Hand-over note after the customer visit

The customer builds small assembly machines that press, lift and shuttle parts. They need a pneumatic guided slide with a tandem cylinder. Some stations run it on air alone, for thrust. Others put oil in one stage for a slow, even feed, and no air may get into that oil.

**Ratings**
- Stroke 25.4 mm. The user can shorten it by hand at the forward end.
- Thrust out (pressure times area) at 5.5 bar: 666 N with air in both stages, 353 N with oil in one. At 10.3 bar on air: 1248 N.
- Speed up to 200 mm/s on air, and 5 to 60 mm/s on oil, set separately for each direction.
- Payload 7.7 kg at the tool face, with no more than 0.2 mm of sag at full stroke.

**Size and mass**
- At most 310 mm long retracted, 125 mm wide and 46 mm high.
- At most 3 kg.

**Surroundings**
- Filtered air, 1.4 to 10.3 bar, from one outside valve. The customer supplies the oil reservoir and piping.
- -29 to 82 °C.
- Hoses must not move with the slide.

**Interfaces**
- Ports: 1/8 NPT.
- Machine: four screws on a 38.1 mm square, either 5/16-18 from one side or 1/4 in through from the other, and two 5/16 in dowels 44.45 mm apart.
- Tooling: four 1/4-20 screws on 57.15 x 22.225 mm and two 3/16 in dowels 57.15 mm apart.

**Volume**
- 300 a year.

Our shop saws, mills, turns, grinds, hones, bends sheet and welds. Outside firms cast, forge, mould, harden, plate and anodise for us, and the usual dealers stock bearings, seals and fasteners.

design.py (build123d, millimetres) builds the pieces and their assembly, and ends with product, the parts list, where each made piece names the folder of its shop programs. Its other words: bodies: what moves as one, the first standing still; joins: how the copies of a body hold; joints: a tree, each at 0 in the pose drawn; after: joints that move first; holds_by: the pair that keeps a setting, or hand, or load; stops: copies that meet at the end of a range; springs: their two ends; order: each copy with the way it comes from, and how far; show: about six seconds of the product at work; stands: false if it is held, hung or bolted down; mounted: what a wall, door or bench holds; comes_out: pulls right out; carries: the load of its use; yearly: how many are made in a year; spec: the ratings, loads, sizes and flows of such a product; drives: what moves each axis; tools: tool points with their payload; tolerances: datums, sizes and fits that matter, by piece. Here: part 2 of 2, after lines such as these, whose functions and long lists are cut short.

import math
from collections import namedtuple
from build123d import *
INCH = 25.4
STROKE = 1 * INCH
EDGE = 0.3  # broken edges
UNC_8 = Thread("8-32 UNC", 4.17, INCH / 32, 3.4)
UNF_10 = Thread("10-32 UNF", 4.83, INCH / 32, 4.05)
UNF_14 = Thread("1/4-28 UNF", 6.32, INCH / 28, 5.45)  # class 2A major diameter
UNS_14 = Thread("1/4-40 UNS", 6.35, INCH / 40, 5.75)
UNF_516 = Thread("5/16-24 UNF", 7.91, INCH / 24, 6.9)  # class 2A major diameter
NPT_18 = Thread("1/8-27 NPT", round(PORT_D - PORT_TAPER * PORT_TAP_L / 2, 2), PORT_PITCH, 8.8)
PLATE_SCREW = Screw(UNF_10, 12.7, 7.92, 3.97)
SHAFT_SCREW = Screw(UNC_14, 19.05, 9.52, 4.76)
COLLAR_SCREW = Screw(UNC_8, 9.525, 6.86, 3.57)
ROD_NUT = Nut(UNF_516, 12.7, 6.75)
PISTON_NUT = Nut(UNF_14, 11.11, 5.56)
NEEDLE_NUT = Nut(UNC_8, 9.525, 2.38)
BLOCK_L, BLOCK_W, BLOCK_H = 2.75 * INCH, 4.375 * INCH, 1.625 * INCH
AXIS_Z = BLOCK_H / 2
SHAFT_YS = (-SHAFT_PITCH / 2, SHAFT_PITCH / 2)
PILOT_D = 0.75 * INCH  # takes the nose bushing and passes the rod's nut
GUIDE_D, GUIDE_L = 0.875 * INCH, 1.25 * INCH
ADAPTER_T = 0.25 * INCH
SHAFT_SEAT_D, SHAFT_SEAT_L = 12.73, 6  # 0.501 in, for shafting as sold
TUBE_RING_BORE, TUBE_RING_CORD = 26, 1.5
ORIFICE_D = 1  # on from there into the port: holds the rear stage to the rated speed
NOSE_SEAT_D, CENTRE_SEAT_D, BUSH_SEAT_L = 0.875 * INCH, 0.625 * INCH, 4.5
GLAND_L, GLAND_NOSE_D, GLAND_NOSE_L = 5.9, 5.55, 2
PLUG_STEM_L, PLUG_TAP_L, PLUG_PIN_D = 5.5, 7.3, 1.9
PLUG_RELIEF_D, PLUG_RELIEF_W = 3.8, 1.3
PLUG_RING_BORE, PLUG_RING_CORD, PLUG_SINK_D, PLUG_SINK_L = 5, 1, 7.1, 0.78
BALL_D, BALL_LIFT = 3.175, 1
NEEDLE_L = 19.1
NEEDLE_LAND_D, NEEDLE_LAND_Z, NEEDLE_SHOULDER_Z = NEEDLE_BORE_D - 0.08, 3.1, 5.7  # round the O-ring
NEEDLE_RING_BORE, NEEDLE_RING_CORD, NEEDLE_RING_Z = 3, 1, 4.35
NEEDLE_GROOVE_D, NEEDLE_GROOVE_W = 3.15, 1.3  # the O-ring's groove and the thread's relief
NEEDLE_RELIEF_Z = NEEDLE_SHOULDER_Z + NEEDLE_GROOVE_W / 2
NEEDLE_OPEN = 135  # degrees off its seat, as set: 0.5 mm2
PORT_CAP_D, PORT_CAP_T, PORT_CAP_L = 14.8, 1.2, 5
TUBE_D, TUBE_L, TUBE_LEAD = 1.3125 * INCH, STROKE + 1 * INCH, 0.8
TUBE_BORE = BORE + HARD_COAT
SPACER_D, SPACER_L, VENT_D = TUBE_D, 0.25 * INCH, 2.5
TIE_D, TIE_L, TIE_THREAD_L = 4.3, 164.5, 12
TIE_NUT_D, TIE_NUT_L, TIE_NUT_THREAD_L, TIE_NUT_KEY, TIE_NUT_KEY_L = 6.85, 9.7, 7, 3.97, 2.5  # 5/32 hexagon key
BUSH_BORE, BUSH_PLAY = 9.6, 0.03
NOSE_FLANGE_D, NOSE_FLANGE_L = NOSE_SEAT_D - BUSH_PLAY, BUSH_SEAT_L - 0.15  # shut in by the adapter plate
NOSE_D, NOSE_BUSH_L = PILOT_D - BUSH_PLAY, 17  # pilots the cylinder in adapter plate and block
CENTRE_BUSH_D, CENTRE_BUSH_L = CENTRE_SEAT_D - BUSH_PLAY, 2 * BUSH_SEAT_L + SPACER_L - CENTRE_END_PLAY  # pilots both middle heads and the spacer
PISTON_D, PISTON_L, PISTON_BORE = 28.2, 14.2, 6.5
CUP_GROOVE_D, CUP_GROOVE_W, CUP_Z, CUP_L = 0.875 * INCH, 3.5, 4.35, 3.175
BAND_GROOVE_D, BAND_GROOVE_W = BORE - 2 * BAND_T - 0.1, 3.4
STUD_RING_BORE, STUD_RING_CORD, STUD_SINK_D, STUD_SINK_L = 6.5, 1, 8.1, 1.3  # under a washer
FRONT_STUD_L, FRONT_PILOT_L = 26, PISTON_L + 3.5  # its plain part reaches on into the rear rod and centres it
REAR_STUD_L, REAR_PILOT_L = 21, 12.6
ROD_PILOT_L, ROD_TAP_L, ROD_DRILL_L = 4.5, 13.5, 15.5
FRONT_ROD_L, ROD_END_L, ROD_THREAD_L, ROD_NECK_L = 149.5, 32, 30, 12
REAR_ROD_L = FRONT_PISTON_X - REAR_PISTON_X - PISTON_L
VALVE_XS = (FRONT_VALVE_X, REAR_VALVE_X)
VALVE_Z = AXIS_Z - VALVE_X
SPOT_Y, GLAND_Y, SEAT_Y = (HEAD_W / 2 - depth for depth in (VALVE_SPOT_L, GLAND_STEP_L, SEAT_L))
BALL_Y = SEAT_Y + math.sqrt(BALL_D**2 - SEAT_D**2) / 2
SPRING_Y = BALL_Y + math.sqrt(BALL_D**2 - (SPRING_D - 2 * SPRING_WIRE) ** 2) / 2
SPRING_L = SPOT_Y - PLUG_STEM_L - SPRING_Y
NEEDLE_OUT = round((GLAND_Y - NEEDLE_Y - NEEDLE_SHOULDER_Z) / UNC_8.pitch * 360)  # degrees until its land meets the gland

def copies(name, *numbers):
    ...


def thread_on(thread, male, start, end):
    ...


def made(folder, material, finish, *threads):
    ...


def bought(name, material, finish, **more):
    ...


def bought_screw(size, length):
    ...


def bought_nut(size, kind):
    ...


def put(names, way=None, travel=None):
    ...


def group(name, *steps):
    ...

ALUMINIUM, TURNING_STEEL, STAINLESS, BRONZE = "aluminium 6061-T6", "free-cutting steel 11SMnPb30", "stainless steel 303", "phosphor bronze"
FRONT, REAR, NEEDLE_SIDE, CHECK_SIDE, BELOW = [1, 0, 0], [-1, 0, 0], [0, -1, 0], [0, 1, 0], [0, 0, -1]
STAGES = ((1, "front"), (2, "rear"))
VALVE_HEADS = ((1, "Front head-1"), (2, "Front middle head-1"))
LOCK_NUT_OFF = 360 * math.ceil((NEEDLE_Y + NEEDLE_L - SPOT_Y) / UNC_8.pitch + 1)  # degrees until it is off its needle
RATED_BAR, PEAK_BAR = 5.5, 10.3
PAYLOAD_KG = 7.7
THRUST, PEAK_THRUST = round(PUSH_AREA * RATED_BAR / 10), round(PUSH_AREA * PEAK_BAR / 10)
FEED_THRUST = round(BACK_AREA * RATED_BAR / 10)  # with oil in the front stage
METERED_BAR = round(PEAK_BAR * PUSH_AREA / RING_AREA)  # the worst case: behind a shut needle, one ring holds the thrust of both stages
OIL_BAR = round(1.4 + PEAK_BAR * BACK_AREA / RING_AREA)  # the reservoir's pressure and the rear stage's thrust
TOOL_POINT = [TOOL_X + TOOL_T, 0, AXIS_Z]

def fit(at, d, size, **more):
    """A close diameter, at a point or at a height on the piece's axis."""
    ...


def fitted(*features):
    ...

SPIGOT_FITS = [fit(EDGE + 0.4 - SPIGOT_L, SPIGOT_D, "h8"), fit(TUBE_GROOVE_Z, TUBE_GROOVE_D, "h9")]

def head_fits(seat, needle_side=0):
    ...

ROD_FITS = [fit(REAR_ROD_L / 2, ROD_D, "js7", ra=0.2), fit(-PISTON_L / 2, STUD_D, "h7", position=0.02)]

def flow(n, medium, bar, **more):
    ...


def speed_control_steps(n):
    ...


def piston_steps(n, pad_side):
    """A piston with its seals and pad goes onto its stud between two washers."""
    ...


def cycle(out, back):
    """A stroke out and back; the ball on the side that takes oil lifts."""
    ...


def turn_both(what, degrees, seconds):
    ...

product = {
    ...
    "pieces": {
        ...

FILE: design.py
        "Cylinder tube": made("cylinder_tube", ALUMINIUM, "aluminium"),
        "Tie rod": made("tie_rod", "steel C45", "blackened steel", thread_on(UNF_10, True, 0, TIE_THREAD_L), thread_on(UNF_10, True, TIE_L, TIE_L - TIE_THREAD_L)),
        "Tie rod nut": made("tie_rod_nut", "steel C45", "blackened steel", thread_on(UNF_10, False, 0, TIE_NUT_THREAD_L)),
        "Nose bushing": made("nose_bushing", BRONZE, "bronze"),
        "Centre bushing": made("centre_bushing", BRONZE, "bronze"),
        "Piston": made("piston", ALUMINIUM, "aluminium"),
        "Front piston rod": made("front_piston_rod", STAINLESS, "stainless steel", thread_on(UNF_14, True, -FRONT_STUD_L, -FRONT_PILOT_L), thread_on(UNF_516, True, FRONT_ROD_L, FRONT_ROD_L - ROD_THREAD_L)),
        "Rear piston rod": made("rear_piston_rod", STAINLESS, "stainless steel", thread_on(UNF_14, True, -REAR_STUD_L, -REAR_PILOT_L), thread_on(UNF_14, False, REAR_ROD_L - ROD_PILOT_L, REAR_ROD_L - ROD_TAP_L)),
        "Guide shaft": made("guide_shaft", "hardened shaft steel", "polished steel"),
        "Bushing spacer": made("bushing_spacer", ALUMINIUM, "aluminium"),
        "Stop collar": made("stop_collar", TURNING_STEEL, "blackened steel"),
        "Needle": made("needle", STAINLESS, "stainless steel", thread_on(UNC_8, True, NEEDLE_L, NEEDLE_RELIEF_Z)),
        "Needle gland": made("needle_gland", TURNING_STEEL, "zinc steel", thread_on(UNC_8, False, GLAND_L, 0), thread_on(UNS_14, True, GLAND_NOSE_L, GLAND_L)),
        "Check plug": made("check_plug", STAINLESS, "stainless steel", thread_on(UNF_10, True, -PLUG_STEM_L, -PLUG_RELIEF_W)),
        "Check spring": made("check_spring", "stainless steel 304", "stainless steel"),
        "Ball bushing": bought("linear ball bushing LMB8UU, 1/2 x 7/8 x 1-1/4 in", "bearing steel 100Cr6", "steel", grams=42),
        "Retaining ring": bought("internal retaining ring (circlip) for a 7/8 in bore", "spring steel", "blackened steel", flexible=True),
        "Bumper": bought("urethane bumper washer 15/16 x 1/4 in for a 1/2 in shaft, 90 Shore A", "TPU", "black rubber"),
        "Piston pad": bought("urethane bumper washer 13/16 x 9/16 x 3/32 in, 90 Shore A", "TPU", "black rubber"),
        "Piston washer": bought("flat steel washer for 1/4 in, 0.265 x 0.500 x 0.063 in, NAS1149F0463P", "steel C45", "zinc steel"),
        "Piston seal": bought("U-cup seal 7/8 x 1-1/8 x 1/8 in, NBR 80 Shore A", "rubber NBR", "black rubber"),
        "Rod seal": bought("U-cup seal 3/8 x 1/2 x 3/32 in, NBR 80 Shore A", "rubber NBR", "black rubber"),
        "Rod wiper": bought("split PTFE wiper ring for a 3/8 in rod", "PTFE", "white plastic", flexible=True),
        "Wear band": bought("split PTFE wear ring 1-1/8 x 1/8 x 1/16 in", "PTFE", "brown plastic", flexible=True),
        "Tube O-ring": {"bought": f"ORING {TUBE_RING_BORE}x{TUBE_RING_CORD}", "material": "rubber NBR"},
        "Piston O-ring": {"bought": f"ORING {STUD_RING_BORE}x{STUD_RING_CORD}", "material": "rubber NBR"},
        "Needle O-ring": {"bought": f"ORING {NEEDLE_RING_BORE}x{NEEDLE_RING_CORD}", "material": "rubber NBR"},
        "Plug O-ring": {"bought": f"ORING {PLUG_RING_BORE}x{PLUG_RING_CORD}", "material": "rubber NBR"},
        "Check ball": {"bought": f"BALL {BALL_D}"},
        "Adapter screw": bought_screw(PLATE_SCREW, "1/2"),
        "Cylinder screw": bought_screw(PLATE_SCREW, "1/2"),
        "Shaft screw": bought_screw(SHAFT_SCREW, "3/4"),
        "Collar screw": bought_screw(COLLAR_SCREW, "3/8"),
        "Rod nut": bought_nut(ROD_NUT, "nut with locking patch"),
        "Piston nut": bought_nut(PISTON_NUT, "nut with locking patch"),
        "Needle lock nut": bought_nut(NEEDLE_NUT, "thin panel nut"),
        "Port cap": bought("threaded shipping plug 1/8 NPT", "HDPE", "#e8cf25 plastic", threads=[thread_on(NPT_18, True, 0, -PORT_CAP_L)]),
    },
    "bodies": {
        "frame": ["Bearing block-1"],
        "slide": [
            "Tool plate-1", "Front piston rod-1", "Rear piston rod-1", "Piston nut-1", *copies("Piston seal", 1, 2, 3, 4), *copies("Piston washer", 1, 2, 3, 4),
            *[f"{name}-{n}" for n in (1, 2) for name in ("Piston", "Wear band", "Piston O-ring", "Piston pad", "Rod nut", "Guide shaft", "Shaft screw", "Bumper", "Stop collar", "Collar screw")],
        ],
        **{f"{end} needle": [f"Needle-{n}", f"Needle O-ring-{n}"] for n, end in STAGES},
        **{f"{end} lock nut": [f"Needle lock nut-{n}"] for n, end in STAGES},
        **{f"{end} check ball": [f"Check ball-{n}"] for n, end in STAGES},
    },
    "joins": [
        *[[f"Piston pad-{n}", f"Piston-{n}", "press"] for n in (1, 2)],
        ["Rod wiper-1", "Nose bushing-1", "snap"],
        *[[f"Retaining ring-{n}", "Bearing block-1", "snap"] for n in (1, 2)],
        *[[f"Wear band-{n}", f"Piston-{n}", "snap"] for n in (1, 2)],
        *[[f"Bumper-{n}", f"Guide shaft-{n}", "press"] for n in (1, 2)],  # only stretched on; the collar behind it takes the load
        *[[f"Stop collar-{n}", f"Guide shaft-{n}", "clamp"] for n in (1, 2)],
    ],
    "joints": [
        {"name": "stroke", "type": "slide", "on": "frame", "moves": "slide", "at": [BLOCK_L / 2, 0, AXIS_Z], "axis": FRONT, "range": [0, STROKE]},
        *[{"name": f"{end} needle", "type": "screw", "on": "frame", "moves": f"{end} needle", "at": [x, -SPOT_Y, VALVE_Z], "axis": NEEDLE_SIDE, "pitch": UNC_8.pitch,
           "range": [-NEEDLE_OPEN, NEEDLE_OUT], "after": {f"{end} lock nut": 540}, "holds_by": [f"Needle lock nut-{n}", head]}
          for (n, end), (_, head), x in zip(STAGES, VALVE_HEADS, VALVE_XS)],
        *[{"name": f"{end} lock nut", "type": "screw", "on": f"{end} needle", "moves": f"{end} lock nut", "at": [x, -SPOT_Y, VALVE_Z], "axis": NEEDLE_SIDE, "pitch": UNC_8.pitch,
           "range": [0, LOCK_NUT_OFF], "comes_out": True} for (n, end), x in zip(STAGES, VALVE_XS)],
        *[{"name": f"{end} check", "type": "slide", "on": "frame", "moves": f"{end} check ball", "at": [x, BALL_Y, VALVE_Z], "axis": CHECK_SIDE, "range": [0, BALL_LIFT],
           "holds_by": "load"} for (n, end), x in zip(STAGES, VALVE_XS)],
    ],
    "stops": [
        {"joint": "stroke", "at": 0, "between": ["Piston pad-2", "Rear cap-1"]},
        *[{"joint": "stroke", "at": STROKE, "between": [bumper, "Adapter plate-1"]} for bumper in copies("Bumper", 1, 2)],
        *[{"joint": f"{end} needle", "at": -NEEDLE_OPEN, "between": [f"Needle-{n}", head]} for (n, head), (_, end) in zip(VALVE_HEADS, STAGES)],
        *[{"joint": f"{end} needle", "at": NEEDLE_OUT, "between": [f"Needle-{n}", f"Needle gland-{n}"]} for n, end in STAGES],
        *[{"joint": f"{end} check", "at": BALL_LIFT, "between": [f"Check ball-{n}", f"Check plug-{n}"]} for n, end in STAGES],
    ],
    "springs": [{"copy": f"Check spring-{n}", "from": [f"{end} check ball", [x, SPRING_Y, VALVE_Z]], "to": ["frame", [x, SPRING_Y + SPRING_L, VALVE_Z]]} for (n, end), x in zip(STAGES, VALVE_XS)],
    # Supply: filtered air, 1.4 to 10.3 bar, from one outside 5/2 valve, once the shipping caps are out. The rear cap's port extends, the rear middle head's retracts.
    # The slide is sold with bare ports, and the user pipes its front stage in one of two ways:
    # - For a feed, with ISO VG 32 oil. A crossover tube joins its two ports, and a reservoir at 1.4 bar is teed into it; it is filled and bled ports up.
    #   Both its sides have one area, so the oil that leaves through one needle returns past the other ball. The rear stage drives alone
    #   (353 N out, 313 N back at 5.5 bar, from 2.1 bar on), and the needles hold the whole stroke to 3 to 70 mm/s; 21 as set.
    # - For full thrust, with air teed from the same valve; the front middle head's port extends. The needles as set and the rear stage's orifices
    #   then meter both exhausts together, to an even 160 to 200 mm/s with the payload. Slower feeds need oil.
    # The slide carries no electrics, hoses or cables. The gaps behind the tool plate and ahead of the bumpers close under power: the machine guards them.
    "drives": [{"joint": "stroke", "by": ["Cylinder tube-1", "Piston-1"], "rated": THRUST, "peak": PEAK_THRUST, "speed": 200, "brake": False}],
    "tools": [{"on": "Tool plate-1", "at": TOOL_POINT, "payload_kg": PAYLOAD_KG}],
    # Torques in N m: rear rod and piston nut 3; adapter and cylinder screws 2.5; tie rods 2.3, crosswise, with the heads squared on a flat plate;
    # collar screws 4; shaft screws 6; rod nuts 10, with the slide extended; check plugs 1.5; glands 0.8, with the needle backed out; lock nuts 0.6.
    # Each tie rod is run home in its nut on the bench, and is then driven like a bolt by the nut's socket.
    "order": [
        put("Bearing block-1"),
        put(copies("Retaining ring", 1, 2), FRONT, 10),
        put(copies("Ball bushing", 1, 3), REAR, 75),
        put(copies("Bushing spacer", 1, 2), REAR, 45),
        put(copies("Ball bushing", 2, 4), REAR, 40),
        group(
            "cylinder",
            put("Front head-1"),
            *speed_control_steps(1),
            put("Rod seal-1", FRONT, 15),
            group("nose bushing", put("Nose bushing-1"), put("Rod wiper-1", FRONT, 10)),
            put("@nose bushing", FRONT, 10),
            put("Adapter plate-1", FRONT, 20),
            put(copies("Cylinder screw", 1, 2, 3, 4), FRONT, 20),
            put("Tube O-ring-1", REAR, 10),
            group("rod", put("Front piston rod-1"), *piston_steps(1, FRONT), put("Rear piston rod-1", REAR, 15)),
            put("@rod", REAR, 130),
            put("Cylinder tube-1", REAR, 150),
            group("front middle head", put("Front middle head-1"), *speed_control_steps(2), put("Rod seal-2", REAR, 15), put("Centre bushing-1", REAR, 15), put("Tube O-ring-2", FRONT, 10)),
            put("@front middle head", REAR, 105),
            put("Centre spacer-1", REAR, 80),
            group("rear middle head", put("Rear middle head-1"), put("Rod seal-3", FRONT, 15), put("Tube O-ring-3", REAR, 10)),
            put("@rear middle head", REAR, 75),
            *piston_steps(2, REAR),
            put("Piston nut-1", REAR, 10),
            put("Cylinder tube-2", REAR, 55),
            group("rear cap", put("Rear cap-1"), put("Tube O-ring-4", FRONT, 10)),
            put("@rear cap", REAR, 15),
            *[step for n in (1, 2, 3, 4) for step in (group(f"tie bolt {n}", put(f"Tie rod-{n}"), put(f"Tie rod nut-{n}", REAR, 15)), put(f"@tie bolt {n}", REAR, 175))],
            put(copies("Port cap", 1, 2, 3), BELOW, 10),
            put("Rod nut-1", FRONT, 35),
        ),
        put("@cylinder", REAR, 100),
        put(copies("Adapter screw", 1, 2, 3, 4), REAR, 20),
        put("Tool plate-1", FRONT, 30),
        put(copies("Guide shaft", 1, 2), REAR, 95),
        put(copies("Shaft screw", 1, 2), FRONT, 30),
        put("Rod nut-2", FRONT, 15),
        put(copies("Bumper", 1, 2), REAR, 30),
        *[step for n in (1, 2) for step in (group(f"collar {n}", put(f"Stop collar-{n}"), put(f"Collar screw-{n}", BELOW, 20)), put(f"@collar {n}", REAR, 20))],
    ],
    "show": [*cycle(1.2, 1.3), turn_both("lock nut", 90, 0.2), turn_both("needle", 540, 0.6), *cycle(0.4, 0.45), turn_both("needle", 0, 0.6), turn_both("lock nut", 0, 0.2)],
    "carries": [{"on": ["Tool plate-1"], "newtons": round(PAYLOAD_KG * 9.81)}],
    "tolerances": {
        "Bearing block": {"general": "ISO 2768-mK", "datums": [[0, 20, 0], [BLOCK_L / 2, PILOT_D / 2, 0], [BLOCK_L / 2, 0, BLOCK_H / 2]],
                          "features": [{"at": [BLOCK_L / 2, y, 0], "d": GUIDE_D, "size": "H7", "position": 0.03, "ra": 0.8} for y in SHAFT_YS] + [fit((2, 0, 0), PILOT_D, "H7")]},
        "Tool plate": {"general": "ISO 2768-mK", "features": [{"at": [SHAFT_SEAT_L / 2, y, 0], "d": SHAFT_SEAT_D, "size": "H7", "position": 0.03} for y in SHAFT_YS]},
        "Adapter plate": {"general": "ISO 2768-mK", "features": [fit((ADAPTER_T / 2, 0, 0), PILOT_D, "H7")]},
        "Cylinder tube": fitted(fit(TUBE_L / 2, TUBE_BORE, "H8", ra=0.2)),
        "Front head": head_fits(NOSE_SEAT_D, -1),
        "Front middle head": head_fits(CENTRE_SEAT_D, 1),
        "Rear middle head": head_fits(CENTRE_SEAT_D),
        "Rear cap": fitted(*SPIGOT_FITS),
        "Centre spacer": fitted(fit(SPACER_L / 5, CENTRE_SEAT_D, "H8")),
        "Nose bushing": fitted(fit(NOSE_FLANGE_L / 2, NOSE_FLANGE_D, "h7"), fit(NOSE_BUSH_L / 2, NOSE_D, "h7"), fit(NOSE_BUSH_L / 2, BUSH_BORE, "H7", position=0.02, ra=0.8)),
        "Centre bushing": fitted(fit(CENTRE_BUSH_L / 3, CENTRE_BUSH_D, "h7"), fit(CENTRE_BUSH_L / 3, BUSH_BORE, "H7", position=0.02, ra=0.8)),
        "Piston": fitted(fit(0, PISTON_BORE, "H7"), fit(0, BAND_GROOVE_D, "h8", position=0.03), fit(CUP_Z, CUP_GROOVE_D, "h9"), fit(-CUP_Z, CUP_GROOVE_D, "h9")),
        "Front piston rod": fitted(*ROD_FITS),
        "Rear piston rod": fitted(*ROD_FITS, fit(REAR_ROD_L - ROD_PILOT_L / 2, PISTON_BORE, "H7", position=0.02)),
        "Needle": fitted(fit(NEEDLE_SHOULDER_Z - EDGE, NEEDLE_LAND_D, "h9"), fit(NEEDLE_RING_Z, NEEDLE_GROOVE_D, "h9")),
        "Needle gland": fitted(),
        "Check plug": fitted(),
    },
    "stands": False,
    "mounted": ["Bearing block-1"],
    "spec": {
        "size": [11 * INCH, BLOCK_W, BLOCK_H],
        "grams": 2700,
        "celsius": [-29, 82],
        "mates": [[head, "1/8 NPT"] for head in ("Front head-1", "Front middle head-1", "Rear middle head-1", "Rear cap-1")],
        "loads": [{"in": "Cylinder tube-1", "bar": METERED_BAR}, {"in": "Cylinder tube-2", "bar": PEAK_BAR}, {"on": "Tool plate-1", "newtons": PEAK_THRUST, "way": REAR, "at": TOOL_POINT}],
        "work": [{"drive": "stroke", "by": "fluid", "out": "stroke", "travel": STROKE, "newtons": round(0.85 * force), "rated": force} for force in (THRUST, FEED_THRUST)],  # less the seals' friction
        "flows": [
            *[flow(n - 1, medium, bar, open={f"{end} check": BALL_LIFT}, shut={f"{end} needle": -NEEDLE_OPEN}) for medium, bar in (("oil", OIL_BAR), ("air", PEAK_BAR)) for n, end in STAGES],
            *[flow(n, "air", PEAK_BAR, bore=ORIFICE_D) for n in (2, 3)],
        ],
    },
}
